Hello,

We build test cells for vehicle suppliers and need a six-axis servo-hydraulic hexapod vibration table. The first goes to a site that tests seats, battery packs and cab modules on recorded road input. We expect to order ten a year for similar cells.

The table must shake a 700 kg specimen at up to 100 Hz. With that load we need 8 g and 1.0 m/s in heave. Travel from mid-position is 100 mm each way in heave, 80 mm in surge and sway, 6 degrees in roll and pitch, and 4 degrees in yaw, one axis at a time. Cells run two shifts, indoors.

Existing fixtures bolt down with M12 screws on a 200 mm grid, ten by ten. The surface should be flat to 0.3 mm per metre. The pit is 3.0 m square, and the parked surface may be at most 1,800 mm above its floor. The site crane lifts 2,000 kg. The floor is a concrete reaction mass that takes M30 anchors.

The hydraulic supply gives 700 L/min at 210 bar. Its pressure line ends in an ISO 6162-2 DN 51 flange, its return in an ISO 6162-1 DN 64 flange, and its drain in M18 x 1.5. Controls run on 24 V DC.

After a stop or a power failure the table must settle by itself, loaded, and the machine must lose its pressure. The stop circuit has two channels, to EN ISO 13849-1. Technicians must be able to grease the machine without crawling under it.

We are aiming at 320,000 euros per machine, without power unit and controller. We know that you are a machining and plate shop, that none of your mills spans two metres, and that you have no furnace for a weldment of that size. Please plan around that.

Regards,
Test Cell Projects

---

**What the shaking asks of six legs**

1. **Load case.** I estimate the moving parts at 1,300 kg, so 2,000 kg move with the specimen. Pushing up at 8 g against gravity takes 2,000 x 9 x 9.81 = 177 kN. The legs lean most at the bottom of travel, where the cosine is 0.84, so each leg must give 177 / (6 x 0.84) = 35 kN.

2. **Bore and rod.** A 101.6 mm bore with an 80 mm rod leaves 3,080 mm². At 21 MPa that is 64.7 kN, of which I count on 64 stalled. With two thirds of the pressure left at full flow it is about 43 kN, which covers the 35 kN.

3. **A rod through both ends.** A single-ended cylinder would be shorter, but its full bore is 8,107 mm². At 1 m/s it swallows 486 L/min against 185 for the annulus, and six of them, heaving at 1.0 m/s, would draw a mean of about 1,100 L/min from a supply of 700. The through rod also gives equal force both ways. It costs length, because the idle end needs a tail housing.

**Fitting the hexapod into the pit**

4. **Ball circles.** The lower balls stand in three pairs at radius 1,060 mm, the upper ones in three pairs at 845 mm, turned 60 degrees. The legs lean 33.7 degrees parked and 30.2 degrees at mid-stroke.
   - Lower pairs at 845 mm would lower the sine of the lean from 0.50 to 0.41, and sideways force with it.
   - Lower pairs at 1,300 mm would make the same base outline 3,012 mm wide, too wide for the pit.

5. **Stroke.** Each leg works 100 mm each way, with a 30 mm cushion at each end, 260 mm in all. It measures 1,270 mm from ball to ball when retracted, which puts the surface at 1,635 mm. Another 100 mm of stroke lengthens barrel and tail alike. The leg becomes 1,470 mm and the surface rises to about 1,870 mm, over the limit.

**Legs that reverse without play**

6. **Rod guidance.** Plain bushes would rub for two shifts a day under side load. Each rod instead floats in two bronze sleeves with four oil pockets each, fed through 0.2 mm restrictors. A needle valve trims this oil.

7. **Barrel.** It is 42CrMo4. Under pressure its wall is thinnest, 12.5 mm, where the groove for the bearing oil passes under the manifold's flat: 21 x 61.5 / 12.5 = 103 MPa of hoop stress.

8. **Ball joints.** Universal joints would put needle bearings through endless small swings, which wear their tracks locally. I use a hardened 100 mm ball between bronze cups, preloaded by a disc spring. A ground shim in two halves takes up wear. One joint design serves all twelve places, which helps the price. The joints allow 20 degrees at the bottom and 25 at the top.

9. **Leg spin.** Two balls leave a leg free to turn about itself and drag its hoses. An arm with two rollers straddles a fin on the base. An estimated 150 N m of ball friction without load, on a lever of 0.18 m, loads a roller with 0.83 kN. It is rated at 1.5 kN. Near stall the friction could reach 320 N m in thrust, or 1.8 kN. In pull the outer cup carries 64 + 10.5 kN with the spring, at about 9.3 N m per kN on its steeper seat; with 50 N m from the inner cup that is 740 N m, or 4.1 kN. So the rollers are a weak spot, to be tested. They must be replaced by rollers rated at 6 kN or more, on a stronger arm. Their tyres must still yield, as the gap between them narrows when a leg leans sideways, so a size that fits beside the fin has to be worked out.

10. **End stops.** The piston's tapered end enters a bronze cup, and the radial gap closes from 0.15 to 0.05 mm. A relief cartridge between the chambers, set to 220 bar, protects them when the valve shuts on a moving leg.

**A light table that no mill can span**

11. **Material.** In steel of the same thickness the table would gain about 1,300 kg. The running force of 222 kN would then give under 6 g upward. I choose aluminium 6061.

12. **Construction.** A casting needs a large pattern for ten tables a year and still has to be machined. Cut plates welded to a 25 mm deck suit the shop and the price. With no furnace, the sections are sized for metal as welded.

13. **Load path.** A box girder runs from each upper joint pad to a triangle of keels between three feet. If one girder took both legs at stall, its sole would carry about 215 kN. Over 480 x 20 mm that is 22 MPa. This is a static figure. The load reverses, and welded 6061 endures far less than its static strength, so the fatigue life of the seams has to be worked out before release.

14. **Surface.** The table is 2,000 mm square, 100 mm beyond the outer fixture screws on each side. It is faced after welding, half at a time, by a gantry levelled over it. The M12 threads are steel inserts sunk 0.5 mm, so fixtures bear on the deck.

**A base that the crane can lift**

15. **Base.** It is one flame-cut S355 plate, 55 mm thick: 3.78 m² x 55 mm x 7.85 = 1,630 kg. At 70 mm it would weigh 2,080 kg, beyond the crane. It is too large for the shop's mills, so the three seats of the lower blocks are scraped flat by hand. The concrete supplies the stiffness. Two legs at stall lift a corner with about 114 kN, or about 29 kN on average for each of four M30 anchors.

16. **Joint blocks.** Six 7075 blocks set the joint seats square to the parked legs. Each is located by a round dowel and a diamond pin, which tolerates scatter in the hole spacing.

**Oil, signals and a safe stop**

17. **Flow.** At 1.0 m/s in heave the legs draw 6 x 185 x 0.864 = 960 L/min at the peak, a mean of 610 over a sine. A 6 L accumulator covers the difference, about 0.7 L per half cycle at full stroke. DN 25 hoses carry 185 L/min at 6.3 m/s.

18. **Stop.** Two relays in series feed a normally closed isolation valve and a normally open dump valve. Without current the supply shuts and the accumulators empty. Either valve can stick, so each needs a twin, in series for isolation and in parallel for dumping. Four coils bring the machine to 5.9 A at 24 V, over the 5 A of its feed, and the board's valve plug has no free pin, so board and feed have to be redrawn with them. At a stop the controller parks the table first. In a power failure the servo spools centre, and by leakage alone the table would sink at no set pace. A 0.8 mm throttle between each leg's chambers lowers it until the pistons rest on the lower sleeves. The loaded table puts about 12 bar across it, which passes an estimated 1.0 L/min: 5.7 mm/s, or 46 seconds for the whole 260 mm. At work it costs at most 4.3 L/min a leg.

19. **Cables.** Each leg has one harness for valve, position, pressure and acceleration. It is tied down the leg, crosses the lower ball in a slack loop and ends in a sealed box on the base.

**Making**

- Turned 42CrMo4: studs, rods, barrels, heads, caps, tails, housings and retainers. Balls, rods and sleeve seats are ground.
- Milled 7075: joint blocks and manifolds, with deep-drilled galleries that need straight runs and plugged ends.
- Laser-cut 6061: ribs, keels, webs, soles and skins. The deck is plasma-cut; the thick rims are sawn and milled.
- Turned bronze: cups and sleeves.
- Bought: servo valves, sensors, cartridges, accumulators, filter, rollers, disc springs, seals, inserts, hoses and the junction box.

**Assembly and service**

1. Weld the table upside down, face it, and fit inserts, pins and upper blocks.
2. Build the joints, then the cylinders. Bolt on each manifold with its valve, close the tail and screw in the joints.
3. Level the base; fit stand, junction box, central manifold and lower blocks.
4. Crane in the retracted legs, prop them and bolt them down. Add arms, fins and grease bridges.
5. Lower the table onto the upper joints, whose coned pilots lead it in, and bolt it.
6. Connect hoses and cables, flush and calibrate.

Upper grease nipples face outward, and a bridge brings each lower pair to the outside. Shims are changed with the leg in place.

**Check against the brief**

- 700 kg at 8 g: met on force for a centred specimen, about 10 g at the bottom of travel, with the moving mass estimated.
- 1.0 m/s in heave: met, 1.13 m/s at the slowest place.
- Heave 100 mm: met, 114 mm up and 117 mm down.
- Surge and sway 80 mm: met, using 41 mm of the 100 mm leg travel.
- Roll and pitch 6 degrees: met, using 76 mm. Yaw 4 degrees: met, using 31 mm.
- 100 Hz: missed as a clean band. The legs' first bending mode is estimated at 54 to 85 Hz, depending on stroke; the 112 mm tail shank and, once extended, the 80 mm rod limit it. With the specimen aboard, I estimate that the oil columns resonate near 50 Hz. Pressure feedback is there to damp them; how far control can correct the rest is to be tested. The shank and the rod, with its bore, must grow until the bending mode clears 100 Hz; their sizes have to be worked out, and the 8 g checked again with the heavier rods. Lifting the oil's 50 Hz likewise takes four times the piston area and flow: would a clean band below it serve the buyer?
- Fixture grid: met, ten by ten M12 inserts 200 mm apart.
- Flatness 0.3 mm per metre: to be tested; facing aims at 0.2.
- Pit 3.0 m square: met, 2,600 mm wide and about 2,510 mm deep with the table at full travel.
- Parked height 1,800 mm: met, 1,635 mm.
- Crane 2,000 kg: met, with the base the heaviest lift at 1,630 kg.
- Supply, return and drain connections, 24 V and M30 anchors: met, with an ISO 6162-2 DN 51 face on the filter, an ISO 6162-1 DN 64 face on the return check valve, an M18 x 1.5 port on the drain collector, a 24 V DC feed and twelve 33 mm anchor holes.
- Mean flow 700 L/min: not shown yet. The legs take 610 L/min, the throttles up to 26 and the bearings an estimated 8, which makes 644. The servo valves' own leakage must be added from their data sheet.
- Settling: provided. The controller parks the table at a stop; after a power failure the throttles lower it in an estimated 46 seconds at most with the specimen aboard, and the time is to be tested. Pressure loss: provided, to be tested. Two-channel stop: provided at the relays, missed at the valves; its safety level is to be proved.
- Greasing from outside: met. The nipples lie about 0.3 m and 1.34 m above the floor, at most about 240 mm in from the table's edge.
- Two shifts a day: to be tested, after the fatigue sum for the table's seams. If a leg resonates at full stroke, the rod's relief grooves have almost no fatigue reserve, an estimated 285 of 300 MPa. The grooves must get a larger radius, sized for a clear reserve. At 7 mm the stress would fall to about 250 MPa, but the sleeves' mouths would have to open so wide that a stalled piston pressed on half the bronze, with 72 MPa. Grooves and end stops have to be worked out together. The rollers that stop leg spin may be overloaded, most of all in pull.
- 320,000 euros: not costed. Bought parts and shop hours must be priced and added up first. The welded table, the plain plate base and the single joint design serve it.

**Legs and stop valves still to be redrawn**

These changes aren't in the model that follows yet. Twin valves with their board and feed, rollers with their arms, and rod grooves with their end stops hold up its release, as does the fatigue sum for the table's seams; the thicker shank and rod wait for the buyer.

design.py (build123d, millimetres) builds the pieces and their assembly, and ends with product, the parts list, where each made piece names the folder of its shop programs. Its other words: bodies: what moves as one, the first standing still; joins: how the copies of a body hold; joints: a tree, each at 0 in the pose drawn; stops: copies that meet at the end of a range; loops: pins that close a linkage; order: each copy with the way it comes from, and how far; show: about six seconds of the product at work; stands: false if it is held, hung or bolted down; mounted: what a wall, door or bench holds; carries: the load of its use; yearly: how many are made in a year; spec: the ratings, loads, sizes and flows of such a product; turn: leaves its place by turning; drives: what moves each axis; tools: tool points with their payload; harnesses: wires and cables with their ends, holds and runs, cut to length. Part 1 of 3:

FILE: design.py
"""Six-axis servo-hydraulic hexapod vibration table, parked on its retracted legs."""

import math
from typing import NamedTuple

from build123d import *


# Layout of the twelve ball centres: radius of a pair, half its spacing, height
LOW_R, LOW_S, LOW_Z = 1060, 168, 262
UP_R, UP_S = 845, 150
LEG = 1270  # ball to ball, retracted
STROKE, CUSHION = 260, 30  # 100 each way and a cushion at each end
CORNERS = (0, 120, 240)
BAYS = (60, 180, 300)

# Fits on the diameter, and edge breaks
RUN, SLIP, BONDED, SHRINK = 0.05, 0.06, 0.04, 0.05
HEAD_PLAY, PISTON_PLAY, BAND_PLAY, DASHPOT_PLAY = 0.04, 0.5, 0.1, 0.1
CLOSURE = 0.04  # what the shrink fit takes off a sleeve's bores
EDGE, LEAD, BREAK = 1, 0.5, 0.4
SHARP = 50  # an edge is broken where its faces turn by more degrees than this

# Base
BASE_R, BASE_NOSE, BASE_T = 1365, 465, 55
EYE_R, JACK_X, JACK_R = 1315, 178, 1315
ANCHOR_D, ANCHORS = 33, [(205, 1255), (315, 1080)]  # across, radius: four M30 anchors round the line of each pair of legs

# Joint blocks: half outlines as (across, radius)
LOW_BLOCK = [(268, 1210), (268, 1056), (152, 945)]
LOW_BLOCK_H, PLINTH_H, GABLE_LEAN = 270, 150, 5
UP_BLOCK = [(77, 1040), (230, 936), (230, 818), (173, 718)]
UP_BLOCK_H, NOSE_H, NOSE_LEAN = 215, 190, 65
BLOCK_BOLT, BLOCK_GRIP, DOWEL_Y = (74, 92), 40, 90  # the bolts lie under the housings
DOWEL_D, DOWEL_L = 16, 40
DIAMOND_SHANK, DIAMOND_PRESS, DIAMOND_H, DIAMOND_LAND, DIAMOND_FLANK = 10, 0.03, 23, 3, 30  # the shank is s6 in H7
WASHER = (21, 37, 3)  # ISO 7089 M20, 300 HV

# Ball joint, measured from the ball's centre toward the leg
BALL_D, LOW_SWING, UP_SWING = 100, 20, 25
HOUSING_D, HOUSING_H, HOUSING_PCD, HOUSING_SCREWS = 250, 60, 222, 12
RETAINER_D, RETAINER_H, RETAINER_PCD, RETAINER_SCREWS = 196, 42, 170, 8
PILOT_D, PILOT_H = 80, 6  # a cone, so that the table can be lowered onto six slanted joints
REGISTER_D, REGISTER_H, SHIM_GAP = 152, 6, 1
SHIM_SPLIT, SHIM_TAB = 1, (14, 6)
SPRING_D, SPRING_BORE, SPRING_T, SPRING_H = 112, 57, 3, 4  # DIN 2093 C 112, 6.9 high when free: 10.5 kN as fitted
CUP_PIN_D, CUP_PIN_L, CUP_PIN_R = 6, 16, 64
CUP_D, INNER_CUP_H, OUTER_CUP_H, CUP_GAP, CUP_BORE = 144, 44, 25, 1, 54
WELL_D, WELL_H, CUP_RELIEF = 52, 54, 4
GREASE_AT, GREASE_CUTTER, GREASE_DEEP = 30, 8, 0.8  # the way in, and the grooves in the cups
BALL_WIPER_D, BALL_WIPER_H = 96, 5
MOUTH_D, MOUTH_FLARE = 86, 146  # the retainer's mouth opens in a flat cone, which clears the stud's collar at full swing
NECK_D, NECK_R, COLLAR_D, COLLAR_AF, SHOULDER = 48, 10, 74, 65, 72
STUD_END, STUD_M, STUD_P, UNDERCUT_R, UNDERCUT_L = 118, 36, 2, 2, 8

# Grease bridge between two lower housings
BRIDGE_T, BRIDGE_H, BRIDGE_EAR, BRIDGE_SHORT = 24, 38, 20, 11
BRIDGE_LAND, BRIDGE_GAP, BRIDGE_BOLT, BRIDGE_WAY, BRIDGE_CORNER = 8, 0.1, 10, 15, 8

# Spin restraint: an arm on the leg, whose two rollers straddle a fin on the base
ARM_T, ARM_W, ARM_FLAT, ARM_TIP, ARM_BEND, ARM_SLOT = 10, 90, 70, 148, 40, 24
ARM_TOP, ARM_KNEE, ARM_END, ARM_BOLT = 220, 132, -18, (23, (172, 202))
ROLLER_D, ROLLER_W, ROLLER_COLLAR, ROLLER_AXLE, ROLLER_SQUEEZE = 50, 30, 8, 16, 0.3
FIN_T, FIN_R, FIN_H, FIN_SPAN, FIN_CREST = 12, 168, 182, (90, 240), 200
FIN_FOOT, FIN_HEEL, FIN_EDGE = 75, 40, 20
PLATE_BEND = 2  # inside radius, in thicknesses

# Cylinder, measured each way from its middle
MIDDLE = 825  # from the lower ball
BODY_D, WAIST_D, WAIST, WAIST_END, BARREL_END = 190, 138, 82, 112, 315
FLAT_X, FLAT_END = 74, 271
BORE, ROD_D, PISTON_L, GLIDE_D, GLIDE_W = 101.6, 80, 140, 90.6, 4  # a 4 inch bore
BAND_D, BAND_W, BAND_AT = 98.6, 9.5, 12  # grooves for guide tape 9.5 x 1.5
TAPER, TAPER_L = 0.2, 25  # each end of the piston is so much thinner
ROOT_R, ROOT_DEEP = 4, 0.3  # rounded relief groove where the rod meets each face of the piston
DASHPOT_OUT, DASHPOT_FLOOR = 107, 5
HEAD_T, CAP_T, HEAD_PCD, HEAD_SCREWS = 30, 20, 168, 8
SPIGOT_D, BORE_END, HUB_D, HUB_H = 120, 150, 104, 5
SLEEVE_D, SLEEVE_L, POCKET_D, POCKET_L, POCKET_DEEP = 92, 90, 70, 60, 1
PORT_AT, FEED_AT, RESTRICTOR_AT, DRAIN_AT, LEAK_AT = 160, 212, 219, 245, 294
BLEED_AT, BLEED_TURN = (FEED_AT, 288), 146
PORT_D, FEED_D, RELIEF_W, RELIEF_DEEP, RAMP = 18, 8, 12, 1.5, 5
FEED_RING, DRAIN_RING = (208, 223, 113), (235, 299, 113)  # ring galleries: from, to, diameter
HEAD_RINGS, GROOVE_W, GROOVE_D = (195, 229, 306), 4, 115.2  # O-ring grooves
CLEAR_D, SEAL_D, SEAL_H, WIPER_D, WIPER_H = 84, 90, 8, 94, 7
CHAMBER = (STROKE + PISTON_L) / 2
HEAD_END = BARREL_END + HEAD_T

# Tail and rod, measured from the lower ball
BELL_D, BELL_FROM, BELL_TO, SHANK_D, SHANK_FROM, FOOT_FROM = 155, 117, 220, 112, 292, 82
SHANK_R = 10  # from the shank into its flange, inside the ring of screw heads
BELL_BORE, FOOT_PCD, BULKHEAD, BULKHEAD_T = 100, 127, 185, 20
SOCKET_AT, BREATHER_AT, BREATHER_SEAT, TAIL_TIE_AT = 172, 258, 60, 365
ROD_FROM, PROBE_BORE, PROBE_DEPTH = 210, 25.25, 302
MAGNET_D, MAGNET_BORE, MAGNET_H, MAGNET_PCD, MAGNET_DEEP = 63.5, 16, 13, 41.3, 19
GUIDE_D, GUIDE_BORE, GUIDE_PLAY = 25, 11, 4.5
GUIDE_L = PROBE_DEPTH - GUIDE_PLAY
PISTON_AT = MIDDLE - STROKE / 2

# Leg manifold: x from the leg's axis, y across (outward on a left leg), z along the leg
MANIFOLD_L, MANIFOLD_W, MANIFOLD_X = 530, 120, 214
VALVE_X, HOSE_AT, ELBOW_TURN = 156, 72, 42
PORT_CIRCLE, VALVE_BOLTS, VALVE_PIN, VALVE_H = 50.8, (92.1, 60.3), (19, 28.6), 52  # ISO 10372 size 06: A and B lie along the long side
HOSE_BOLTS, HOSE_BORE, HOSE_D, FLANGE_T = (26.2, 52.4), 25, 38, 18  # ISO 6162-1 DN 25
GALLERY_Y, GALLERY_M = 26, 22
MOUNT_Y, MOUNT_AT = 48, (-245, -140, 140, 245)
DAMPER_AT, DRAIN_PORT, TRIM_AT, TRANSDUCER_AT, TIE_AT = (116, -116), -165, 205, -205, 250
TRIM_STEP, TRIM_NOSE = 72, 9  # the trim valve's nose seals in a reamed bore beyond the pressure gallery
DRAIN_PLUG_AT, CROSS_RELIEF_Y, CROSS_RELIEF_AT = 65, 3, -228
THROTTLE_AT, THROTTLE_IN, THROTTLE_D = -70, 12, 0.8  # an orifice screw in the web between the two chambers' galleries: it lowers the table without power
FEED_X, TRANSDUCER_BOLTS, TRANSDUCER_H = 94, (24, 48), 60
ELBOW_H, ELBOW_L, HOSE_END_L, DRAIN_D, DRAIN_H, DRAIN_L = 92, 125, 100, 17, 32, 65
DRAIN_BORE, ADAPTER_H, NUT_GRIP = 7, 22, 8  # ISO 8434-1 24 degree cone, 12 L

# Table
TABLE, TOP, EDGE_H, PLATE_T = 2000, 1635, 45, 20
DECK_T, SKIN_T, GRID, GRID_N = 25, 10, 200, 10
INSERT_M, INSERT_L, INSERT_SUNK, FACING = 18, 16, 0.5, 5
RIM, RIM_Z, BLEND = 860, 1475, 24
BOSS_D, BOSS_Z, BOSS_FLARE = 110, 1434, 25
FEET_R, FOOT_D, FOOT_Z, FOOT_CAP, FOOT_ROUND = 425, 160, 1192, 32, 8
FOOT_EYE_D, FOOT_EYE_Z = 16, 1258
FOOT_WALL = 10
RIB_LOW, RIB_HIGH, RIB_PROUD, KEEL_Z = 1219, 1469, 15, 1228
PAD, PAD_Z, PAD_PROUD, PAD_INSERT = [(173, 975), *UP_BLOCK[1:]], 1490, 5, (30, 2, 40)
BEAM_T, WEB_X, SOLE_W, SOLE_SLOPE, VENT_D = 40, 135, (480, 336), 27, 20
UNDER, DECK_HALF = TOP - DECK_T, TABLE / 2 - PLATE_T

# Stand and central manifold
STAND_W, STAND_H, STAND_LIP, STAND_T, STAND_Y = 255, 542, 40, 5, -590
STAND_BOLT, COLLECTOR_BOLT = (29, (105, 160)), (86, 500)  # across, height
BRACKET = (120, 100, 200, 12)  # long, wide, high, wall
COLLECTOR, COLLECTOR_BORE_Y, COLLECTOR_PORTS = (255, 60, 50), 35, (48, 95)
COUPLING_X, COUPLING_H = 104, 48
CENTRE, CENTRE_Y, CENTRE_BOLTS = (200, 400, 200), 90, (80, (-105, 22.5))
RETURN_Z, PRESSURE_Z, SIDE_PORTS, REAR_PORT_X, INLET_Y = 60, 145, (-150, -60), 32, 130
MAIN_M, ACCUMULATOR_Y, CARTRIDGE_X, CARTRIDGE_Y = 64, -120, 55, (-5, 50)
CAVITY_SIDE, CAVITY_STEP, CAVITY_END, CAVITY_NOSE = 33, 44, 64, 23  # two-way cavity M27 x 2 after ISO 7789: three depths and the nose bore
SUPPLY_FLANGE = (50, 20, (96.8, 44.5), 136, 130)  # ISO 6162-2 DN 51: bore, screw, its pattern, and a valve block's side and length
RETURN_FLANGE = (60, 12, (88.9, 50.8), 116, 60)  # ISO 6162-1 DN 64
ACCUMULATOR_D, ACCUMULATOR_H = 190, 370

# Junction box
BOX, BOX_WALL, BOX_CORNER, BOX_Y, LID_H = (230, 330, 90), 6, (37, 21), -320, 20
BOX_BOLTS, LID_BOLTS, GASKET_W, GASKET_H, GASKET_GROOVE = (180, 314), (212, 312), 2.5, 2.5, 2
CHASSIS, CHASSIS_Z, CHASSIS_BOLTS, STANDOFF_H = (152, 310, 2), 16, (132, 280), 10
BOARD_W, BOARD_L, BOARD_T, BOARD_Z = 110, 300, 1.6, CHASSIS_Z + STANDOFF_H
BOARD_HOLES = [(x, y) for x in (-48, 48) for y in (-143, 143)] + [(0, -30)]
LEG_SOCKETS, SIGNAL_SOCKET, POWER_SOCKET, LAMPS_Y, GLAND_Z = (-110, -56, -2), 52, 104, 76, 32
SIGNAL_PEGS = (100.6, 28.7)  # the latch pegs of both signal sockets

COARSE = {3: 0.5, 4: 0.7, 5: 0.8, 6: 1, 8: 1.25, 10: 1.5, 12: 1.75, 16: 2, 20: 2.5, 24: 3}
CLEARANCE = {4: 4.5, 6: 6.6, 8: 9, 10: 11, 12: 13.5, 16: 17.5, 20: 22}
COUNTERBORE = {10: 18, 12: 20, 16: 26, 20: 33}
SCREW_HEAD = {3: (5.5, 2.5), 4: (7, 3), 6: (10, 5), 8: (13, 6), 10: (16, 8), 12: (18, 10), 16: (24, 14), 20: (30, 17)}
PORTS = {14: (15.8, 2.4, 25), 18: (19.8, 2.4, 34), 27: (29.4, 3.1, 40), 33: (35.4, 3.1, 49), 42: (44.4, 3.1, 60)}  # ISO 6149-1: cone across and deep, spot face
PORT_CONE, PORT_SPOT = 15, 1
DRILL_POINT = 0.3  # of the diameter
CAVITY_LEAD = math.cos(math.radians(30))  # depth for each mm across of the cone that leads a nose seal into its reamed bore
X, Y, Z = Vector(1, 0, 0), Vector(0, 1, 0), Vector(0, 0, 1)
QUARTERS = (X, Y, -X, -Y)
OVER = Rot(180, 0, 0)
STANDING = (Align.CENTER, Align.CENTER, Align.MIN)


# ---------------------------------------------------------------- layout


def turned(point, angle):
    return Vector(point).rotate(Axis.Z, angle)


def lower_ball(side):
    return Vector(side * LOW_S, -LOW_R, LOW_Z)


def leg_way(side, length):
    """The direction of a front leg when all six have this length."""
    run = turned((-side * UP_S, -UP_R, LOW_Z), 60 * side) - lower_ball(side)
    return (run + Z * math.sqrt(length**2 - run.length**2)).normalized()


def lower_joint(side):
    """The frame of a front leg: z runs up the leg, and x to its underside."""
    up = leg_way(side, LEG)
    return facing(lower_ball(side), up, up * up.Z - Z)


def upper_joint(side):
    return lower_joint(side) * Pos(0, 0, LEG) * OVER


def lower_socket(side):
    """A lower housing's grease way, along x, faces its neighbour's."""
    up = leg_way(side, LEG)
    return facing(lower_ball(side), up, (up * up.X - X) * side)


def upper_socket(side):
    """An upper housing's grease way faces outward."""
    return upper_joint(side) * Rot(0, 0, 90 * side)


def point(place, x=0, y=0, z=0):
    return (place * Pos(x, y, z)).position


def way(place, direction=Z):
    return point(place, *direction) - place.position


def facing(at, out, x_dir=None):
    return Plane(at, x_dir=x_dir, z_dir=out).location


def bolt_circle(d, count, z, start=0.5):
    return [turned((d / 2, 0, z), 360 * (k + start) / count) for k in range(count)]


def four(wide, long):
    return [(a * wide / 2, b * long / 2) for a in (-1, 1) for b in (-1, 1)]


# ---------------------------------------------------------------- features


class Drilling(NamedTuple):
    """A drilled hole; depth is that of the full diameter, and lead the chamfer of its mouth."""

    at: Vector
    along: Vector
    d: float
    depth: float
    tap: float = 0
    pitch: float = 0
    tap_depth: float = 0
    spot_d: float = 0
    spot_depth: float = 0
    reamed: bool = False
    lead: float = 0
    coned: bool = False
    tip: float = DRILL_POINT


def plain(at, along, d, depth, **more):
    return Drilling(Vector(at), Vector(along), d, depth, **more)


def tapped(at, along, m, length, pitch=None, depth=None, **more):
    pitch = pitch or COARSE[m]
    return plain(at, along, m - pitch, depth or length + 3 * pitch, tap=m, pitch=pitch, tap_depth=length, **more)


def port(at, along, m, length, pitch, depth):
    return tapped(at, along, m, length, pitch, depth, spot_depth=PORT_SPOT, coned=True)


def port_mouth(m):
    """Spot face, O-ring cone and chamfer of an ISO 6149-1 port, as (radius, depth)."""
    cone, deep, spot = PORTS[m]
    foot = cone / 2 - deep * math.tan(math.radians(PORT_CONE))
    return [*land(spot, 0, PORT_SPOT, -BREAK), (cone / 2, PORT_SPOT), (foot, PORT_SPOT + deep), (m / 2, PORT_SPOT + deep + foot - m / 2)]


def cavity(mouth, depth):
    """The steps of a two-way cavity, whose nose leads on to this depth."""
    return [mouth._replace(tip=CAVITY_LEAD), plain(mouth.at, mouth.along, CAVITY_NOSE, CAVITY_END, reamed=True), plain(mouth.at, mouth.along, 16, depth)]


def sunk(at, along, m, depth, sink=None, **more):
    return plain(at, along, CLEARANCE[m], depth, spot_d=COUNTERBORE[m], spot_depth=sink or m + 1, **more)


def seated(holes, lift=0):
    """Where the screws or fittings of these holes bear."""
    return [facing(h.at + h.along * (h.spot_depth - lift), -h.along) for h in holes]


def outline(points, plane=Plane.XY):
    """A closed sketch through the points; a third number makes the way to that point an arc of this radius."""
    with BuildSketch(plane) as sketch:
        with BuildLine():
            for a, b in zip(points, [*points[1:], points[0]]):
                if len(b) == 3:
                    RadiusArc(a[:2], b[:2], b[2])
                else:
                    Line(a[:2], b)
        make_face()
    return sketch.sketch


def bent(line, t, plane):
    """The section of a bent plate along its middle line."""
    with BuildSketch(plane) as section:
        with BuildLine():
            FilletPolyline(*line, radius=(PLATE_BEND + 0.5) * t)
        trace(line_width=t)
    return section.sketch


def turn_shape(outside, inside=None):
    """Revolves the wall between two (radius, z) lines, each listed upward."""
    inside = inside or [(0, outside[0][1]), (0, outside[-1][1])]
    radii = [(-p[2],) if len(p) == 3 else () for p in inside[1:]] + [()]
    back = [(*p[:2], *r) for p, r in zip(inside, radii)][::-1]
    revolve(outline(outside + back, Plane.XZ), Axis.Z)


def land(d, z0, z1, low=0, high=0):
    """A diameter from z0 to z1, chamfered at its low and high end; a bore's chamfers are negative."""
    start = [(d / 2 - low, z0), (d / 2, z0 + abs(low))] if low else [(d / 2, z0)]
    return start + ([(d / 2, z1 - abs(high)), (d / 2 - high, z1)] if high else [(d / 2, z1)])


def groove(grooves, outer_d):
    for z0, z1, d in grooves:
        revolve(outline([(d / 2, z0), (outer_d, z0), (outer_d, z1), (d / 2, z1)], Plane.XZ), Axis.Z, mode=Mode.SUBTRACT)


def drill(holes):
    cutters = []
    for h in holes:
        mouth, deep = h.tap or h.spot_d, h.tap_depth or h.spot_depth
        wall = land(mouth, 0, deep, -h.lead) + land(h.d, deep, h.depth) if mouth else land(h.d, 0, h.depth, -h.lead)
        if h.coned:
            wall = port_mouth(h.tap) + wall[1:]
        section = outline([(0, 0), *wall, (0, h.depth + h.tip * h.d)], Plane.XZ).face()
        cutters.append(facing(h.at, h.along) * Solid.revolve(section, 360, Axis.Z))
    add(cutters, mode=Mode.SUBTRACT)


def sharp_edges(solid):
    """The sharp edges of a flat-sided solid, each with the normals of its two faces."""
    edges = [(edge, *[face.normal_at() for face in solid.faces() if edge in face.edges()]) for edge in solid.edges()]
    return [(edge, a, b) for edge, a, b in edges if a.get_angle(b) > SHARP]


def hexagon(across_flats, z0, z1, mode=Mode.ADD):
    with BuildSketch(Plane.XY.offset(z0)) as sketch:
        RegularPolygon(across_flats / 2, 6, major_radius=False)
    extrude(sketch.sketch, z1 - z0, mode=mode)


def on_ball(z, d=BALL_D):
    return math.sqrt(d * d / 4 - z * z)


# ---------------------------------------------------------------- ball joint

HOUSING_OUT = [((PILOT_D - SLIP) / 2 - PILOT_H, -HOUSING_H - PILOT_H), ((PILOT_D - SLIP) / 2, -HOUSING_H), *land(HOUSING_D, -HOUSING_H, 0, EDGE, EDGE)]
SPRING_AT, CUP_PIN_AT = -INNER_CUP_H - SPRING_H, turned((CUP_PIN_R, 0, -INNER_CUP_H), 45)
HOUSING_IN = [(0, -HOUSING_H - PILOT_H), (0, -WELL_H), *land(WELL_D, -WELL_H, SPRING_AT), *land(SPRING_D + 1, SPRING_AT, -INNER_CUP_H, high=-LEAD),
              *land(CUP_D, -INNER_CUP_H, -REGISTER_H, high=-EDGE), *land(REGISTER_D, -REGISTER_H, 0, high=-LEAD)]
HOUSING_BOLTS = [sunk(p, -Z, 12, HOUSING_H) for p in bolt_circle(HOUSING_PCD, HOUSING_SCREWS, 0)]
GREASE_WAY = tapped((HOUSING_D / 2, 0, -GREASE_AT), -X, 8, 10, 1, (HOUSING_D - CUP_D) / 2 + 1)
HOUSING_TAPS = [tapped(p, -Z, 12, 25) for p in bolt_circle(RETAINER_PCD, RETAINER_SCREWS, 0)]
HOUSING_PIN = plain(CUP_PIN_AT, -Z, CUP_PIN_D, CUP_PIN_L / 2 + 1, reamed=True, lead=LEAD)


def make_joint_housing():
    with BuildPart() as housing:
        turn_shape(HOUSING_OUT, HOUSING_IN)
        drill([*HOUSING_BOLTS, *HOUSING_TAPS, GREASE_WAY, HOUSING_PIN])
    return housing.part


RETAINER_FROM, LIP_FROM = SHIM_GAP - REGISTER_H, OUTER_CUP_H + BALL_WIPER_H
RETAINER_OUT = land(REGISTER_D - SLIP, RETAINER_FROM, SHIM_GAP, LEAD) + land(RETAINER_D, SHIM_GAP, RETAINER_H, LEAD, EDGE)
RETAINER_IN = [*land(CUP_D + 2 * LEAD, RETAINER_FROM, 0, -LEAD), *land(CUP_D, LEAD, LIP_FROM), *land(MOUTH_D, LIP_FROM, LIP_FROM + EDGE), (MOUTH_FLARE / 2, RETAINER_H)]
RETAINER_BOLTS = [sunk(p, -Z, 12, RETAINER_H) for p in bolt_circle(RETAINER_PCD, RETAINER_SCREWS, RETAINER_H)]


def make_retainer():
    with BuildPart() as retainer:
        turn_shape(RETAINER_OUT, RETAINER_IN)
        drill(RETAINER_BOLTS)
    return retainer.part


def make_shim():
    """One of a pair, ground so that the inner cup just meets the housing's floor"""
    # Wear is taken up on the parked machine, whose weight keeps each ball seated: with its own four screws out and the others eased,
    # each half in turn is drawn out sideways by its tab and changed for a thinner one.
    inner, outer = REGISTER_D / 2 + LEAD, RETAINER_D / 2 - LEAD
    with BuildPart() as shim:
        with BuildSketch():
            Circle(outer)
            with Locations((0, outer)):
                RectangleRounded(SHIM_TAB[0], 2 * SHIM_TAB[1], 2)
            Circle(inner, mode=Mode.SUBTRACT)
            with Locations(bolt_circle(RETAINER_PCD, RETAINER_SCREWS, 0)):
                Circle(CLEARANCE[12] / 2, mode=Mode.SUBTRACT)
            with Locations((0, SHIM_SPLIT / 2)):
                Rectangle(HOUSING_D, HOUSING_D, align=(Align.CENTER, Align.MIN), mode=Mode.INTERSECT)
        extrude(amount=SHIM_GAP)
    return shim.part


INNER_CUP_OUT = land(CUP_D - SLIP, -INNER_CUP_H, -CUP_GAP, EDGE, LEAD)
CUP_PIN_HOLE = plain(CUP_PIN_AT, Z, CLEARANCE[CUP_PIN_D], CUP_PIN_L / 2 + 1, lead=LEAD)
OUTER_CUP_OUT = land(CUP_D - BONDED, CUP_GAP, LIP_FROM, LEAD, EDGE)
WIPER_SEAT = land(BALL_WIPER_D, OUTER_CUP_H, LIP_FROM)
GREASE_PATH = (BALL_D - GREASE_CUTTER) / 2 + GREASE_DEEP
GREASE_RING = [(-GREASE_AT - 3, -GREASE_AT + 3, CUP_D - 4)]
GREASE_HOLES = [plain(out * CUP_D / 2 - Z * GREASE_AT, -out, 4, CUP_D / 2 - on_ball(GREASE_AT) + 2) for out in QUARTERS]


def inner_seat(d=BALL_D):
    return [*land(CUP_BORE, -INNER_CUP_H, -on_ball(CUP_BORE / 2, d)), (on_ball(CUP_RELIEF, d), -CUP_RELIEF, -d / 2), (BALL_D / 2 + EDGE, -CUP_GAP)]


def outer_seat(d=BALL_D):
    lip = on_ball(OUTER_CUP_H - LEAD, d)
    return [(BALL_D / 2 + EDGE, CUP_GAP), (on_ball(CUP_RELIEF, d), CUP_RELIEF), (lip, OUTER_CUP_H - LEAD, -d / 2), (lip, OUTER_CUP_H)]


def grease_grooves():
    for rotation in ((90, 0, 0), (0, 90, 0)):
        Torus(GREASE_PATH, GREASE_CUTTER / 2, rotation=rotation, mode=Mode.SUBTRACT)


def make_inner_cup():
    """Slides on a disc spring, which keeps both cups on the ball as they wear: 0.5 mm of travel costs 6% of its force"""
    # Thrust beyond the spring's force goes through the cup's rim into the housing's floor, over a film of grease.
    with BuildPart() as cup:
        turn_shape(INNER_CUP_OUT, inner_seat())
        grease_grooves()
        groove(GREASE_RING, CUP_D)
        drill([*GREASE_HOLES, CUP_PIN_HOLE])
    return cup.part


def make_outer_cup():
    """Takes the leg's pull, and is bonded into the retainer; the grease reaches its grooves through the gap between the cups"""
    with BuildPart() as cup:
        turn_shape(OUTER_CUP_OUT, outer_seat() + WIPER_SEAT)
        grease_grooves()
    return cup.part


NECK_CENTRE = Vector(NECK_D / 2 + NECK_R, on_ball(NECK_D / 2 + NECK_R, BALL_D + 2 * NECK_R))  # radius, z
COLLAR_AT = NECK_CENTRE.Y + NECK_R
UNDERCUT = [(STUD_M / 2 - UNDERCUT_R, SHOULDER + UNDERCUT_R, UNDERCUT_R), (STUD_M / 2 - UNDERCUT_R, SHOULDER + UNDERCUT_L - UNDERCUT_R), (STUD_M / 2, SHOULDER + UNDERCUT_L, UNDERCUT_R)]
STUD_TIP = land(STUD_M, SHOULDER, STUD_END, high=STUD_P)


def ball_line(stock=0):
    """The ball, and the one cove that blends it into the collar."""
    pole, ball, cove = 2 - BALL_D / 2, BALL_D / 2 + stock, NECK_R - stock
    blend = NECK_CENTRE.normalized() * ball
    return [(on_ball(pole, 2 * ball), pole), (ball, 0, -ball), (blend.X, blend.Y, -ball), (NECK_CENTRE.X, COLLAR_AT - stock, cove), *land(COLLAR_D, COLLAR_AT - stock, SHOULDER, high=LEAD)]


def make_ball_stud():
    """At 64.3 kN, with friction and side load, the neck sees about 190 MPa. The case runs on through it and ends in the collar"""
    with BuildPart() as stud:
        turn_shape([*ball_line(), STUD_TIP[0], *UNDERCUT, *STUD_TIP[1:]])
        with Locations(*[(s * (COLLAR_AF + COLLAR_D) / 2, 0, NECK_CENTRE.Y) for s in (-1, 1)]):
            Box(COLLAR_D, COLLAR_D, STUD_END, align=STANDING, mode=Mode.SUBTRACT)
    return stud.part


# The bridge stands on a land along the lower block's ridge: x across, y up from the land, z outward.
SPLAY = math.asin(leg_way(1, LEG).X)
RIDGE = (leg_way(1, LEG) + leg_way(-1, LEG)).normalized()
BRIDGE_AT = facing(lower_ball(0) + RIDGE * ((LOW_S * math.sin(SPLAY) - HOUSING_H) / math.cos(SPLAY) - BRIDGE_LAND), X.cross(RIDGE), X)
BRIDGE_ENDS = [BRIDGE_AT.inverse() * lower_socket(s) * Pos(HOUSING_D / 2 + BRIDGE_GAP, 0, 0) for s in (1, -1)]
BRIDGE_PORTS = [plain(point(end, z=-GREASE_AT), way(end, X), 5, BRIDGE_WAY, spot_d=14, spot_depth=1.8) for end in BRIDGE_ENDS]
BRIDGE_NIPPLES = [tapped(h.at + h.along * BRIDGE_WAY + Z * BRIDGE_T / 2, -Z, 8, 8, 1, BRIDGE_T / 2 + 3) for h in BRIDGE_PORTS]
BRIDGE_BOLTS = [plain((s * BRIDGE_BOLT, BRIDGE_H, 0), -Y, CLEARANCE[6], BRIDGE_H) for s in (1, -1)]


def bridge_outline():
    tip, ear = (point(BRIDGE_ENDS[0], x, z=-BRIDGE_SHORT) for x in (0, BRIDGE_EAR))
    half = [(tip.X - tip.Y * math.tan(SPLAY), 0), (tip.X, tip.Y), (ear.X, ear.Y), (ear.X - ear.Y + BRIDGE_H, BRIDGE_H)]
    with BuildSketch() as sketch:
        Polygon(*half, *[(-x, y) for x, y in half[::-1]], align=None)
        fillet(sketch.vertices().group_by(Axis.Y)[1], BRIDGE_CORNER)
    return sketch.sketch


def make_grease_bridge():
    """Brings the grease points of both lower joints to the front."""
    with BuildPart() as bridge:
        extrude(bridge_outline(), BRIDGE_T / 2, both=True)
        drill(BRIDGE_NIPPLES + BRIDGE_BOLTS)
        drill(BRIDGE_PORTS)
    return bridge.part


# ---------------------------------------------------------------- cylinder

BARREL_OUT = land(BODY_D, -BARREL_END, -WAIST_END, EDGE) + land(WAIST_D, -WAIST, WAIST) + land(BODY_D, WAIST_END, BARREL_END, high=EDGE)


def barrel_bore(stock=0):
    step, mouth, ramp = -2 - stock / 2, SPIGOT_D / 2 + RELIEF_DEEP, RAMP * (1 + stock / 2 / RELIEF_DEEP)
    return [(mouth, -BARREL_END), *land(SPIGOT_D - stock, ramp - BARREL_END, -BORE_END), *land(BORE - stock, -BORE_END, BORE_END, step, step),
            *land(SPIGOT_D - stock, BORE_END, BARREL_END - ramp), (mouth, BARREL_END)]


def reliefs(end):
    """The cross holes open into ramped grooves, so that the heads' O-rings pass them untouched."""
    half = RELIEF_W / 2
    return [[(SPIGOT_D / 2, z - half - RAMP), *land(SPIGOT_D + 2 * RELIEF_DEEP, z - half, z + half), (SPIGOT_D / 2, z + half + RAMP)] for z in (end * FEED_AT, end * DRAIN_AT, end * BLEED_AT[1])]


# Oil ways between manifold and barrel: y, z, bore, and the outside of the O-ring round it
OIL_WAYS = [(y, s * z, d, ring) for y, z, d, ring in ((0, PORT_AT, PORT_D, 25), (-GALLERY_Y, FEED_AT, FEED_D, 14), (GALLERY_Y, DRAIN_AT, FEED_D, 14)) for s in (-1, 1)]
MOUNTS = [(s * MOUNT_Y, z) for z in MOUNT_AT for s in (-1, 1)]
BARREL_FLAT_HOLES = [plain((FLAT_X, y, z), -X, d, 25) for y, z, d, _ in OIL_WAYS] + [tapped((FLAT_X, y, z), -X, 10, 18) for y, z in MOUNTS]
BARREL_END_HOLES = [tapped(p, Z * -s, 12, 27) for s in (-1, 1) for p in bolt_circle(HEAD_PCD, HEAD_SCREWS, s * BARREL_END)]
# The heads' ring galleries are bled of air on the leg's upper side.
BLEED_HOLES = [tapped(turned((BODY_D / 2, 0, s * z), BLEED_TURN), turned(-X, BLEED_TURN), 10, 12, 1, (BODY_D - SPIGOT_D) / 2) for s in (-1, 1) for z in BLEED_AT]


def make_barrel():
    with BuildPart() as barrel:
        turn_shape(BARREL_OUT, barrel_bore())
        for relief in reliefs(-1) + reliefs(1):
            revolve(outline(relief, Plane.XZ), Axis.Z, mode=Mode.SUBTRACT)
        with Locations((FLAT_X, 0, 0)):
            Box(BODY_D, BODY_D, 2 * FLAT_END, align=(Align.MIN, Align.CENTER, Align.CENTER), mode=Mode.SUBTRACT)
        drill(BARREL_FLAT_HOLES + BARREL_END_HOLES + BLEED_HOLES)
    return barrel.part


NOSE_AT, SEAT_AT, SEAT_END, HUB_END = CHAMBER - CUSHION, CHAMBER + DASHPOT_FLOOR, CHAMBER + SLEEVE_L + LEAD, HEAD_END + HUB_H
WIPER_AT = HUB_END - WIPER_H
SEAL_AT = WIPER_AT - SEAL_H
HEAD_OUT = [*land(SPIGOT_D - HEAD_PLAY, NOSE_AT, BARREL_END, EDGE), *land(BODY_D, BARREL_END, HEAD_END, EDGE, EDGE), *land(HUB_D - SLIP, HEAD_END, HUB_END, high=LEAD)]
HEAD_IN = [*land(DASHPOT_OUT, NOSE_AT, SEAT_AT, -LEAD), *land(SLEEVE_D, SEAT_AT, SEAT_END, -LEAD), *land(CLEAR_D, SEAT_END, SEAL_AT),
           *land(SEAL_D, SEAL_AT, WIPER_AT), *land(WIPER_D, WIPER_AT, HUB_END, high=-LEAD)]
HEAD_GROOVES = [FEED_RING, DRAIN_RING] + [(z - GROOVE_W / 2, z + GROOVE_W / 2, GROOVE_D) for z in HEAD_RINGS]
HEAD_BOLTS = [plain(p, -Z, CLEARANCE[12], HEAD_T) for p in bolt_circle(HEAD_PCD, HEAD_SCREWS, HEAD_END)]
RESTRICTOR_HOLES = [tapped(out * FEED_RING[2] / 2 + Z * RESTRICTOR_AT, -out, 6, 9, depth=12) for out in QUARTERS]
LEAK_HOLES = [plain(out * DRAIN_RING[2] / 2 + Z * LEAK_AT, -out, 6, 16) for out in (X, -X)]


def make_cylinder_head():
    """Its spigot carries two ring galleries: bearing oil in, leakage out. Its nose backs the sleeve's dashpot."""
    with BuildPart() as head:
        turn_shape(HEAD_OUT, HEAD_IN)
        groove(HEAD_GROOVES, SPIGOT_D)
        drill(HEAD_BOLTS + RESTRICTOR_HOLES + LEAK_HOLES)
    return head.part


PISTON_D = BORE - PISTON_PLAY
DASHPOT_D = PISTON_D + DASHPOT_PLAY
SLEEVE_OUT = land(DASHPOT_OUT + SHRINK, -CUSHION, DASHPOT_FLOOR, LEAD, EDGE) + land(SLEEVE_D + SHRINK, DASHPOT_FLOOR, SLEEVE_L, high=EDGE)
SLEEVE_IN = land(DASHPOT_D + CLOSURE, -CUSHION, 0, -LEAD) + land(ROD_D + CLOSURE, 0, SLEEVE_L, -ROOT_R, -EDGE)
SLEEVE_HOLES = [plain(out * (SLEEVE_D / 2 + LEAD) + Z * (RESTRICTOR_AT - CHAMBER), -out, 5, 8) for out in QUARTERS]
POCKET_OFF = (ROD_D - POCKET_D) / 2 + POCKET_DEEP


def make_bearing_sleeve():
    """Hydrostatic rod guide: the orifices hold its four pockets at about 0.6 of the supply"""
    # It is honed over size by the closure, so that in the head its bore is ROD_D and the rod has its running play.
    # Its cup is the dashpot, whose gap the piston's taper closes from 0.15 to 0.05. A loaded leg that runs away, at the 1.8 m/s
    # that the valve's spool stops allow, is slowed to 0.3 m/s or less by at most 315 bar and 52 kN.
    with BuildPart() as sleeve:
        turn_shape(SLEEVE_OUT, SLEEVE_IN)
        with Locations((0, 0, SLEEVE_L / 2)), PolarLocations(POCKET_OFF, 4):
            Cylinder(POCKET_D / 2, POCKET_L, mode=Mode.SUBTRACT)
        drill(SLEEVE_HOLES)
    return sleeve.part


ROD_LOW, ROD_HIGH = ROD_FROM - PISTON_AT, LEG - SHOULDER - PISTON_AT
WRENCH_HOLES = [plain(turned((ROD_D / 2 + LEAD, 0, ROD_HIGH - 10), a), turned(-X, a), 8, 6) for a in range(0, 360, 60)]  # for a six-pin collar wrench
PISTON_GROOVES = [(z - w / 2 - 0.1, z + w / 2 + 0.1, d) for z, w, d in ((-BAND_AT, BAND_W, BAND_D), (0, GLIDE_W, GLIDE_D), (BAND_AT, BAND_W, BAND_D))]
ROD_END = tapped((0, 0, ROD_HIGH), -Z, STUD_M, STUD_END - SHOULDER + 2 * STUD_P, STUD_P, tip=0)
MAGNET_SEAT = ROD_LOW + MAGNET_DEEP
MAGNET_RECESS = plain((0, 0, ROD_LOW), Z, MAGNET_D + 0.5, MAGNET_DEEP, lead=EDGE, tip=0)
PROBE_HOLE = plain((0, 0, MAGNET_SEAT), Z, PROBE_BORE, PROBE_DEPTH, tip=0)
MAGNET_TAPS = [tapped(p, Z, 4, 9) for p in bolt_circle(MAGNET_PCD, 4, MAGNET_SEAT)]
PISTON_END = [(PISTON_D / 2, PISTON_L / 2 - TAPER_L), *land(PISTON_D - TAPER, 0, PISTON_L / 2, high=LEAD)[1:]]
ROOT_RIM = (ROD_D - RUN) / 2 - ROOT_DEEP + ROOT_R
ROOT_END = PISTON_L / 2 + ROOT_R + on_ball(ROOT_R - ROOT_DEEP, 2 * ROOT_R)
LOWER_ROD, UPPER_ROD = land(ROD_D - RUN, ROD_LOW, -ROOT_END, 2), land(ROD_D - RUN, ROOT_END, ROD_HIGH, high=2)
PISTON_OUT = [(r, -z) for r, z in PISTON_END[::-1]] + PISTON_END
LOWER_ROOT = [LOWER_ROD[-1], (ROOT_RIM, -PISTON_L / 2, ROOT_R)]
UPPER_ROOT = [(ROOT_RIM, PISTON_L / 2), (*UPPER_ROD[0], ROOT_R)]
ROD_OUT = [*LOWER_ROD[:-1], *LOWER_ROOT, *PISTON_OUT, *UPPER_ROOT, *UPPER_ROD[1:]]


def make_piston_rod():
    """Through rod and piston in one, to its size over the chrome. Two guide bands keep the piston 0.2 or more off the barrel"""
    with BuildPart() as rod:
        turn_shape(ROD_OUT)
        groove(PISTON_GROOVES, BORE)
        drill([ROD_END, MAGNET_RECESS, *WRENCH_HOLES])
        drill([PROBE_HOLE, *MAGNET_TAPS])
    return rod.part


def make_probe_guide():
    """Lines the rod's bore behind the magnet, and keeps the sensor's probe from whipping"""
    # An O-ring in the end play holds it against the magnet, and takes the 1 mm that it grows when warm.
    return make_ring(GUIDE_BORE, GUIDE_D, GUIDE_L)


CAP_OUT = land(BODY_D, 0, CAP_T, EDGE, LEAD)
CAP_IN = land(HUB_D, 0, HUB_H + LEAD, -LEAD) + land(CLEAR_D, HUB_H + LEAD, CAP_T, high=-EDGE)
CAP_BOLTS = [sunk(p, -Z, 12, CAP_T)._replace(spot_d=19) for p in bolt_circle(HEAD_PCD, HEAD_SCREWS, CAP_T)]


def make_front_cap():
    with BuildPart() as cap:
        turn_shape(CAP_OUT, CAP_IN)
        drill(CAP_BOLTS)
    return cap.part


TAIL_END = MIDDLE - HEAD_END
TAIL_OUT = [*land(BELL_D, BELL_FROM, BELL_TO, EDGE), *land(SHANK_D, SHANK_FROM, TAIL_END - CAP_T - SHANK_R), (SHANK_D / 2 + SHANK_R, TAIL_END - CAP_T, SHANK_R),
            *land(BODY_D, TAIL_END - CAP_T, TAIL_END, EDGE, EDGE)]
SENSOR_HOLE = tapped((0, 0, BULKHEAD), Z, 18, BULKHEAD_T + 4, 1.5)
TAIL_IN = [*land(BELL_BORE, BELL_FROM, BULKHEAD, -LEAD), (0, BULKHEAD), (0, BULKHEAD + BULKHEAD_T),
           *land(CLEAR_D, BULKHEAD + BULKHEAD_T, TAIL_END - HUB_H - LEAD), *land(HUB_D, TAIL_END - HUB_H - LEAD, TAIL_END, high=-LEAD)]
TAIL_BOLTS = [plain(p, Z, CLEARANCE[12], CAP_T) for p in bolt_circle(HEAD_PCD, HEAD_SCREWS, TAIL_END - CAP_T)]
TAIL_TAPS = [tapped(p, Z, 12, 31) for p in bolt_circle(FOOT_PCD, HEAD_SCREWS, BELL_FROM)]
TAIL_SOCKET = tapped((ARM_FLAT, 0, SOCKET_AT), -X, 16, 12, 1.5, depth=23)
ARM_TAPS = [tapped((ARM_FLAT, s * ARM_BOLT[0], z), -X, 10, 18, depth=21) for z in ARM_BOLT[1] for s in (-1, 1)]
TAIL_TIE = tapped((SHANK_D / 2, 0, TAIL_TIE_AT), -X, 5, 10, depth=16)
# The rod's end moves 5 L of air a second: 20 m/s in the breather's bore. Weep oil and condensate run from the lowest point into a bowl
TAIL_VENT = tapped((BREATHER_SEAT, 0, BREATHER_AT), -X, 22, 15, 1.5, depth=22)
VENT_SEAT = plain((ARM_FLAT, 0, BREATHER_AT), -X, 34, ARM_FLAT - BREATHER_SEAT, tip=0)
TAIL_DRAIN = tapped((ARM_FLAT, 0, BULKHEAD + BULKHEAD_T + 4), -X, 12, 12, 1.5, depth=30)


def make_tail_housing():
    """Takes the rod's idle end and, in its bell, the position sensor."""
    with BuildPart() as tail:
        turn_shape(TAIL_OUT, TAIL_IN)
        with Locations((ARM_FLAT, 0, 0)):
            Box(BELL_D, BELL_D, SHANK_FROM, align=(Align.MIN, Align.CENTER, Align.MIN), mode=Mode.SUBTRACT)
        drill([VENT_SEAT])
        drill([SENSOR_HOLE, *TAIL_BOLTS, *TAIL_TAPS, *ARM_TAPS, TAIL_SOCKET, TAIL_TIE, TAIL_VENT, TAIL_DRAIN])
    return tail.part


FOOT_OUT = [(COLLAR_D / 2, SHOULDER), (45, FOOT_FROM), *land(BELL_D, FOOT_FROM, BELL_FROM, 2, EDGE), *land(BELL_BORE - SLIP, BELL_FROM, BELL_FROM + HUB_H, high=LEAD)]
FOOT_THREAD = tapped((0, 0, SHOULDER), Z, STUD_M, BELL_FROM + HUB_H - SHOULDER + 5, STUD_P)
FOOT_BOLTS = [sunk(p, Z, 12, BELL_FROM - FOOT_FROM) for p in bolt_circle(FOOT_PCD, HEAD_SCREWS, FOOT_FROM)]


def make_tail_cap():
    with BuildPart() as cap:
        turn_shape(FOOT_OUT)
        drill([FOOT_THREAD, *FOOT_BOLTS])
    return cap.part


# ---------------------------------------------------------------- spin restraint
# The rollers point at the lower ball's centre, so the leg swings freely and can't turn: 150 N m are 0.8 kN on a tyre.

ARM_LINE = [(ARM_FLAT + ARM_T / 2, ARM_TOP), (ARM_FLAT + ARM_T / 2, ARM_KNEE),
            (ARM_TIP + ARM_T / 2, ARM_KNEE - (ARM_TIP - ARM_FLAT) / math.tan(math.radians(ARM_BEND))), (ARM_TIP + ARM_T / 2, ARM_END)]
ARM_BOLTS = [plain(h.at + X * ARM_T, -X, CLEARANCE[10], ARM_T) for h in ARM_TAPS]
ROLLER_TAPS = [tapped((ARM_TIP + ARM_T, s * ((FIN_T + ROLLER_D) / 2 - ROLLER_SQUEEZE), 0), -X, 12, ARM_T + 4) for s in (-1, 1)]


def make_torque_arm():
    """Its forked foot slips past the sensor's socket and the drain bowl."""
    with BuildPart() as arm:
        extrude(bent(ARM_LINE, ARM_T, Plane.XZ), ARM_W / 2, both=True)
        with BuildSketch(Plane.YZ.offset(ARM_FLAT)):
            SlotCenterPoint((0, ARM_TOP), (0, SOCKET_AT), ARM_SLOT)
        extrude(amount=ARM_T, mode=Mode.SUBTRACT)
        drill(ARM_BOLTS + ROLLER_TAPS)
    return arm.part


BALL_H = LOW_Z - BASE_T
FIN_LINE = [(0, FIN_H), (0, FIN_T / 2), (FIN_FOOT, FIN_T / 2)]
FIN_BLADE = [(FIN_SPAN[1], FIN_HEEL), (FIN_CREST, FIN_H), (on_ball(BALL_H - FIN_H, 2 * FIN_R), FIN_H), (FIN_SPAN[0], BALL_H - on_ball(FIN_SPAN[0], 2 * FIN_R), FIN_R)]
FIN_BOLTS = [plain((x, FIN_FOOT - FIN_EDGE, FIN_T), -Z, CLEARANCE[12], FIN_T) for x in (FIN_SPAN[0] + FIN_EDGE, FIN_SPAN[1] - FIN_EDGE)]


def make_guide_fin():
    """Its origin lies on the base under the ball, and x runs the way the leg leans."""
    with BuildPart() as fin:
        extrude(bent(FIN_LINE, FIN_T, Plane.YZ), FIN_SPAN[1], dir=X)
        extrude(outline([(x, 0) for x in FIN_SPAN] + FIN_BLADE, Plane.XZ), FIN_FOOT, both=True, mode=Mode.INTERSECT)
        drill(FIN_BOLTS)
    return fin.part

# ---------------------------------------------------------------- leg manifold


def manifold_holes(hand):
    """The drillings by their use."""
    out, side, end, off = Y * hand, hand * MANIFOLD_W / 2, MANIFOLD_L / 2, hand * GALLERY_Y
    near, far, half = VALVE_X - PORT_CIRCLE / 2, VALVE_X + PORT_CIRCLE / 2, MANIFOLD_W / 2
    galleries = [(VALVE_X, -off, s, end - 18) for s in (1, -1)]  # pressure above, return below
    galleries += [(near, 0, -1, end + 6)]  # to the lower chamber
    galleries += [(x, y, s, end + 1) for x, y in ((far, 0), (FEED_X, -off), (FEED_X, off)) for s in (1, -1)]  # upper chamber, bearing oil, drain
    reach = [near - FLAT_X, far - FLAT_X] + 4 * [FEED_X - FLAT_X]
    tests = [(x, face, z, half) for x in (near, far) for face, z in ((1, PORT_AT), (-1, PORT_AT), (-1, -PORT_AT))]
    tests += [(near, -1, 0, half), (FEED_X, 1, DRAIN_PLUG_AT, half - GALLERY_Y)]
    trim = port((MANIFOLD_X, -off, TRIM_AT), -X, 14, 16, 1.5, TRIM_STEP)
    # The cross-port relief has its side in the upper chamber's gallery, and its nose leads to the lower chamber's.
    relief, relief_nose, relief_way = cavity(port((MANIFOLD_X, hand * CROSS_RELIEF_Y, CROSS_RELIEF_AT), -X, 27, 22, 2, CAVITY_STEP), MANIFOLD_X - near)
    return {
        "galleries": [tapped((x, y, s * end), Z * -s, GALLERY_M, 15, 1.5, deep) for x, y, s, deep in galleries],
        "barrel ports": [plain((FLAT_X, hand * y, z), X, d, deep, spot_d=ring, spot_depth=2) for (y, z, d, ring), deep in zip(OIL_WAYS, reach)],
        "mounts": [sunk((MANIFOLD_X, y, z), -X, 10, MANIFOLD_X - FLAT_X, 15, lead=LEAD) for y, z in MOUNTS],
        "valve ports": [plain((VALVE_X, side, s * PORT_CIRCLE / 2), -out, 16, half + GALLERY_Y) for s in (1, -1)] + [plain((x, side, 0), -out, 16, half) for x in (near, far)],
        "valve bolts": [tapped((VALVE_X + x, side, z), -out, 10, 21) for x, z in four(*VALVE_BOLTS)],
        "valve pin": [plain((VALVE_X + hand * VALVE_PIN[0], side, VALVE_PIN[1]), -out, 8, 7)],
        "hose ports": [plain((VALVE_X, -side, s * HOSE_AT), out, HOSE_BORE, half - GALLERY_Y) for s in (1, -1)],
        "hose bolts": [tapped((VALVE_X + x, -side, s * HOSE_AT + z), out, 10, 19.5, depth=22) for s in (1, -1) for x, z in four(*HOSE_BOLTS)],
        "dampers": [port((VALVE_X, side, z), -out, 18, 16, 1.5, half + GALLERY_Y) for z in DAMPER_AT],
        "drain": [tapped((FEED_X, side, DRAIN_PORT), -out, 18, 15, 1.5, half - GALLERY_Y)],
        "taps": [plain((x, side, TRANSDUCER_AT), -out, 6, half, spot_d=14, spot_depth=2) for x in (near, far)],
        "transducer bolts": [tapped((VALVE_X + x, side, TRANSDUCER_AT + z), -out, 6, 12) for x, z in four(*TRANSDUCER_BOLTS)],
        # The last of these plugs closes the way in to the throttle.
        "tests": [tapped((x, face * side, z), out * -face, 14, 15, 1.5, deep - 5) for x, face, z, deep in tests] + [tapped((MANIFOLD_X, 0, THROTTLE_AT), -X, 14, 15, 1.5, MANIFOLD_X - far)],
        "throttle": [tapped((far, 0, THROTTLE_AT), -X, 6, THROTTLE_IN + 8, depth=far - near)],
        "trim": [trim],
        "trim nose": [plain(trim.at - X * TRIM_STEP, -X, TRIM_NOSE, MANIFOLD_X - FEED_X - TRIM_STEP, reamed=True, lead=LEAD)],
        "relief": [relief],
        "relief nose": [relief_nose],
        "relief way": [relief_way],
        "ties": [tapped((MANIFOLD_X, off, s * TIE_AT), -X, 5, 10) for s in (1, -1)],
    }


def leg_manifold(hand):
    with BuildPart() as manifold:
        with Locations(((FLAT_X + MANIFOLD_X) / 2, 0, 0)):
            Box(MANIFOLD_X - FLAT_X, MANIFOLD_W, MANIFOLD_L)
        chamfer(manifold.edges(), BREAK)
        for holes in manifold_holes(hand).values():
            for hole in holes:
                drill([hole])
    return manifold.part


def make_left_manifold():
    return leg_manifold(1)


def make_right_manifold():
    return leg_manifold(-1)


# ---------------------------------------------------------------- joint blocks and base

LOW_BLOCK_AT, UP_BLOCK_AT = Pos(0, -LOW_R, BASE_T), Pos(0, -UP_R, PAD_Z) * Rot(0, 180, 0)
LOW_SEATS = [Plane(LOW_BLOCK_AT.inverse() * lower_socket(s)).offset(-HOUSING_H) for s in (1, -1)]
UP_SEATS = [Plane(UP_BLOCK_AT.inverse() * Rot(0, 0, -60 * s) * upper_joint(s)).offset(-HOUSING_H) for s in (1, -1)]
GABLE = Plane((0, LOW_R - LOW_BLOCK[0][1], PLINTH_H), z_dir=(-Y).rotate(Axis.X, -GABLE_LEAN))
NOSE = Plane((0, UP_R - UP_BLOCK[0][1], NOSE_H), z_dir=(-Y).rotate(Axis.X, -NOSE_LEAN))
LAND = Plane(point(LOW_BLOCK_AT.inverse() * BRIDGE_AT), z_dir=RIDGE)
BRIDGE_TAPS = [tapped(LAND.origin + X * h.at.X, -RIDGE, 6, 15) for h in BRIDGE_BOLTS]
DOWELS = [Vector(0, s * DOWEL_Y, 0) for s in (-1, 1)]  # the round dowel locates a block, and the diamond pin clocks it
PIN_SEATS = list(zip(DOWELS, (DOWEL_D, DIAMOND_SHANK)))
BLOCK_DOWELS = [plain(p, Z, DOWEL_D, 23, reamed=True, lead=LEAD) for p in DOWELS]


def block_plan(half, radius):
    return [(x, radius - r) for x, r in half] + [(-x, radius - r) for x, r in half[::-1]]


def block_bolts(seats, height):
    spots = []
    for seat in seats:
        downhill = Vector(seat.z_dir.X, seat.z_dir.Y).normalized()
        spots += [Vector(seat.origin.X, seat.origin.Y, height) + downhill * a + Z.cross(downhill) * b for a, b in four(*BLOCK_BOLT)]
    return [sunk(p, -Z, 20, height, height - BLOCK_GRIP)._replace(spot_d=WASHER[1] + 1) for p in spots]


def seat_taps(seat):
    return [tapped(seat.from_local_coords(p), -seat.z_dir, 12, 26) for p in bolt_circle(HOUSING_PCD, HOUSING_SCREWS, 0)]


LOW_BOLTS, UP_BOLTS = block_bolts(LOW_SEATS, LOW_BLOCK_H), block_bolts(UP_SEATS, UP_BLOCK_H)
# On the seat: each accelerometer measures along its leg, so the six give all six axes, and its cable is tied down beside it
ACCELEROMETER_AT, BLOCK_TIE_AT = (100, 104), (45, 136)
ACCELEROMETER_HOLES = [tapped(seat.from_local_coords((x, s * y, 0)), -seat.z_dir, m, 10) for seat, s in zip(UP_SEATS, (-1, 1)) for (x, y), m in ((ACCELEROMETER_AT, 6), (BLOCK_TIE_AT, 5))]


def block_body(plan, height, slopes):
    with BuildPart() as body:
        extrude(outline(plan), height, dir=Z)
        for face in slopes:
            split(bisect_by=face, keep=Keep.BOTTOM)
    return body.part


def joint_block(plan, height, seats, bevels, bolts):
    """It stands on z = 0, with two slanted seats."""
    with BuildPart() as block:
        add(block_body(plan, height, seats + bevels))
        chamfer([edge for edge, *_ in sharp_edges(block.part)], BREAK)
        for seat in seats:
            socket = [(0, -PILOT_H - 2), *land(PILOT_D - 2 * PILOT_H, -PILOT_H - 2, 0, high=-PILOT_H), (0, 0)]
            revolve(seat * outline(socket, Plane.XZ), Axis(seat.origin, seat.z_dir), mode=Mode.SUBTRACT)
            drill(seat_taps(seat))
        drill(bolts + BLOCK_DOWELS)
    return block.part


def make_lower_block():
    return joint_block(block_plan(LOW_BLOCK, LOW_R), LOW_BLOCK_H, LOW_SEATS, [GABLE, LAND], LOW_BOLTS + BRIDGE_TAPS)


def make_upper_block():
    return joint_block(block_plan(UP_BLOCK, UP_R), UP_BLOCK_H, UP_SEATS, [NOSE], UP_BOLTS + ACCELEROMETER_HOLES)


DIAMOND_HEAD, DIAMOND_SLOPE = DOWEL_D - SLIP, math.tan(math.radians(DIAMOND_FLANK))
DIAMOND_OUT = land(DIAMOND_SHANK + DIAMOND_PRESS, -DOWEL_L / 2, 0, EDGE) + land(DIAMOND_HEAD, 0, DIAMOND_H, high=EDGE)


def diamond(offset=0):
    """The corners of the rhombus that the four flanks lie on, clockwise."""
    tip = on_ball(DIAMOND_LAND / 2, DIAMOND_HEAD) + DIAMOND_LAND / 2 / DIAMOND_SLOPE + offset / math.sin(math.radians(DIAMOND_FLANK))
    return [(tip, 0), (0, -tip * DIAMOND_SLOPE), (-tip, 0), (0, tip * DIAMOND_SLOPE)]


def make_diamond_pin():
    """Its head bears on two lands across the line to the round dowel, and leaves their holes 0.15 each way along it"""
    # It is pressed in to its shoulder, and the floor of the block's hole shuts it in.
    with BuildPart() as pin:
        turn_shape(DIAMOND_OUT)
        extrude(outline(diamond()), DOWEL_L, both=True, mode=Mode.INTERSECT)
    return pin.part


CENTRE_AT, BOX_AT, STAND_AT = Pos(0, CENTRE_Y, BASE_T), Pos(0, BOX_Y, BASE_T), Pos(0, STAND_Y, BASE_T)
CENTRE_MOUNTS = [sunk((s * CENTRE_BOLTS[0], y, CENTRE[2]), -Z, 16, CENTRE[2], 24, lead=LEAD) for s in (-1, 1) for y in CENTRE_BOLTS[1]]
BRACKET_MOUNTS = [plain((s * STAND_BOLT[0], 60, BRACKET[3]), -Z, CLEARANCE[10], BRACKET[3]) for s in (-1, 1)]
# Tie mounts: one by each leg, two a side for the legs' cables, and two for each cable to the cabinet
LEG_TIE, ROUTE_TIES, CABINET_X, CABINET_Y = (290, -610), [(440, -120), (320, 230)], (235, -235, 195), (120, 760)
BASE_TIES = [*[turned((s * LEG_TIE[0], LEG_TIE[1], BASE_T), a) for a in CORNERS for s in (1, -1)], *[Vector(s * x, y, BASE_T) for s in (1, -1) for x, y in ROUTE_TIES],
             *[Vector(x, y, BASE_T) for x in CABINET_X for y in CABINET_Y]]
FINS = [Rot(0, 0, a) * facing(lower_ball(s) - Z * BALL_H, Z, Z.cross(leg_way(s, LEG)).cross(Z)) for a in CORNERS for s in (1, -1)]
BASE_CORNERS = [turned((s * BASE_NOSE / 2, -BASE_R), a) for a in CORNERS for s in (-1, 1)]
EYES = [turned((0, -EYE_R, BASE_T), a) for a in CORNERS]
JACKS = [turned((s * JACK_X, -JACK_R, BASE_T), a) for a in CORNERS for s in (-1, 1)]
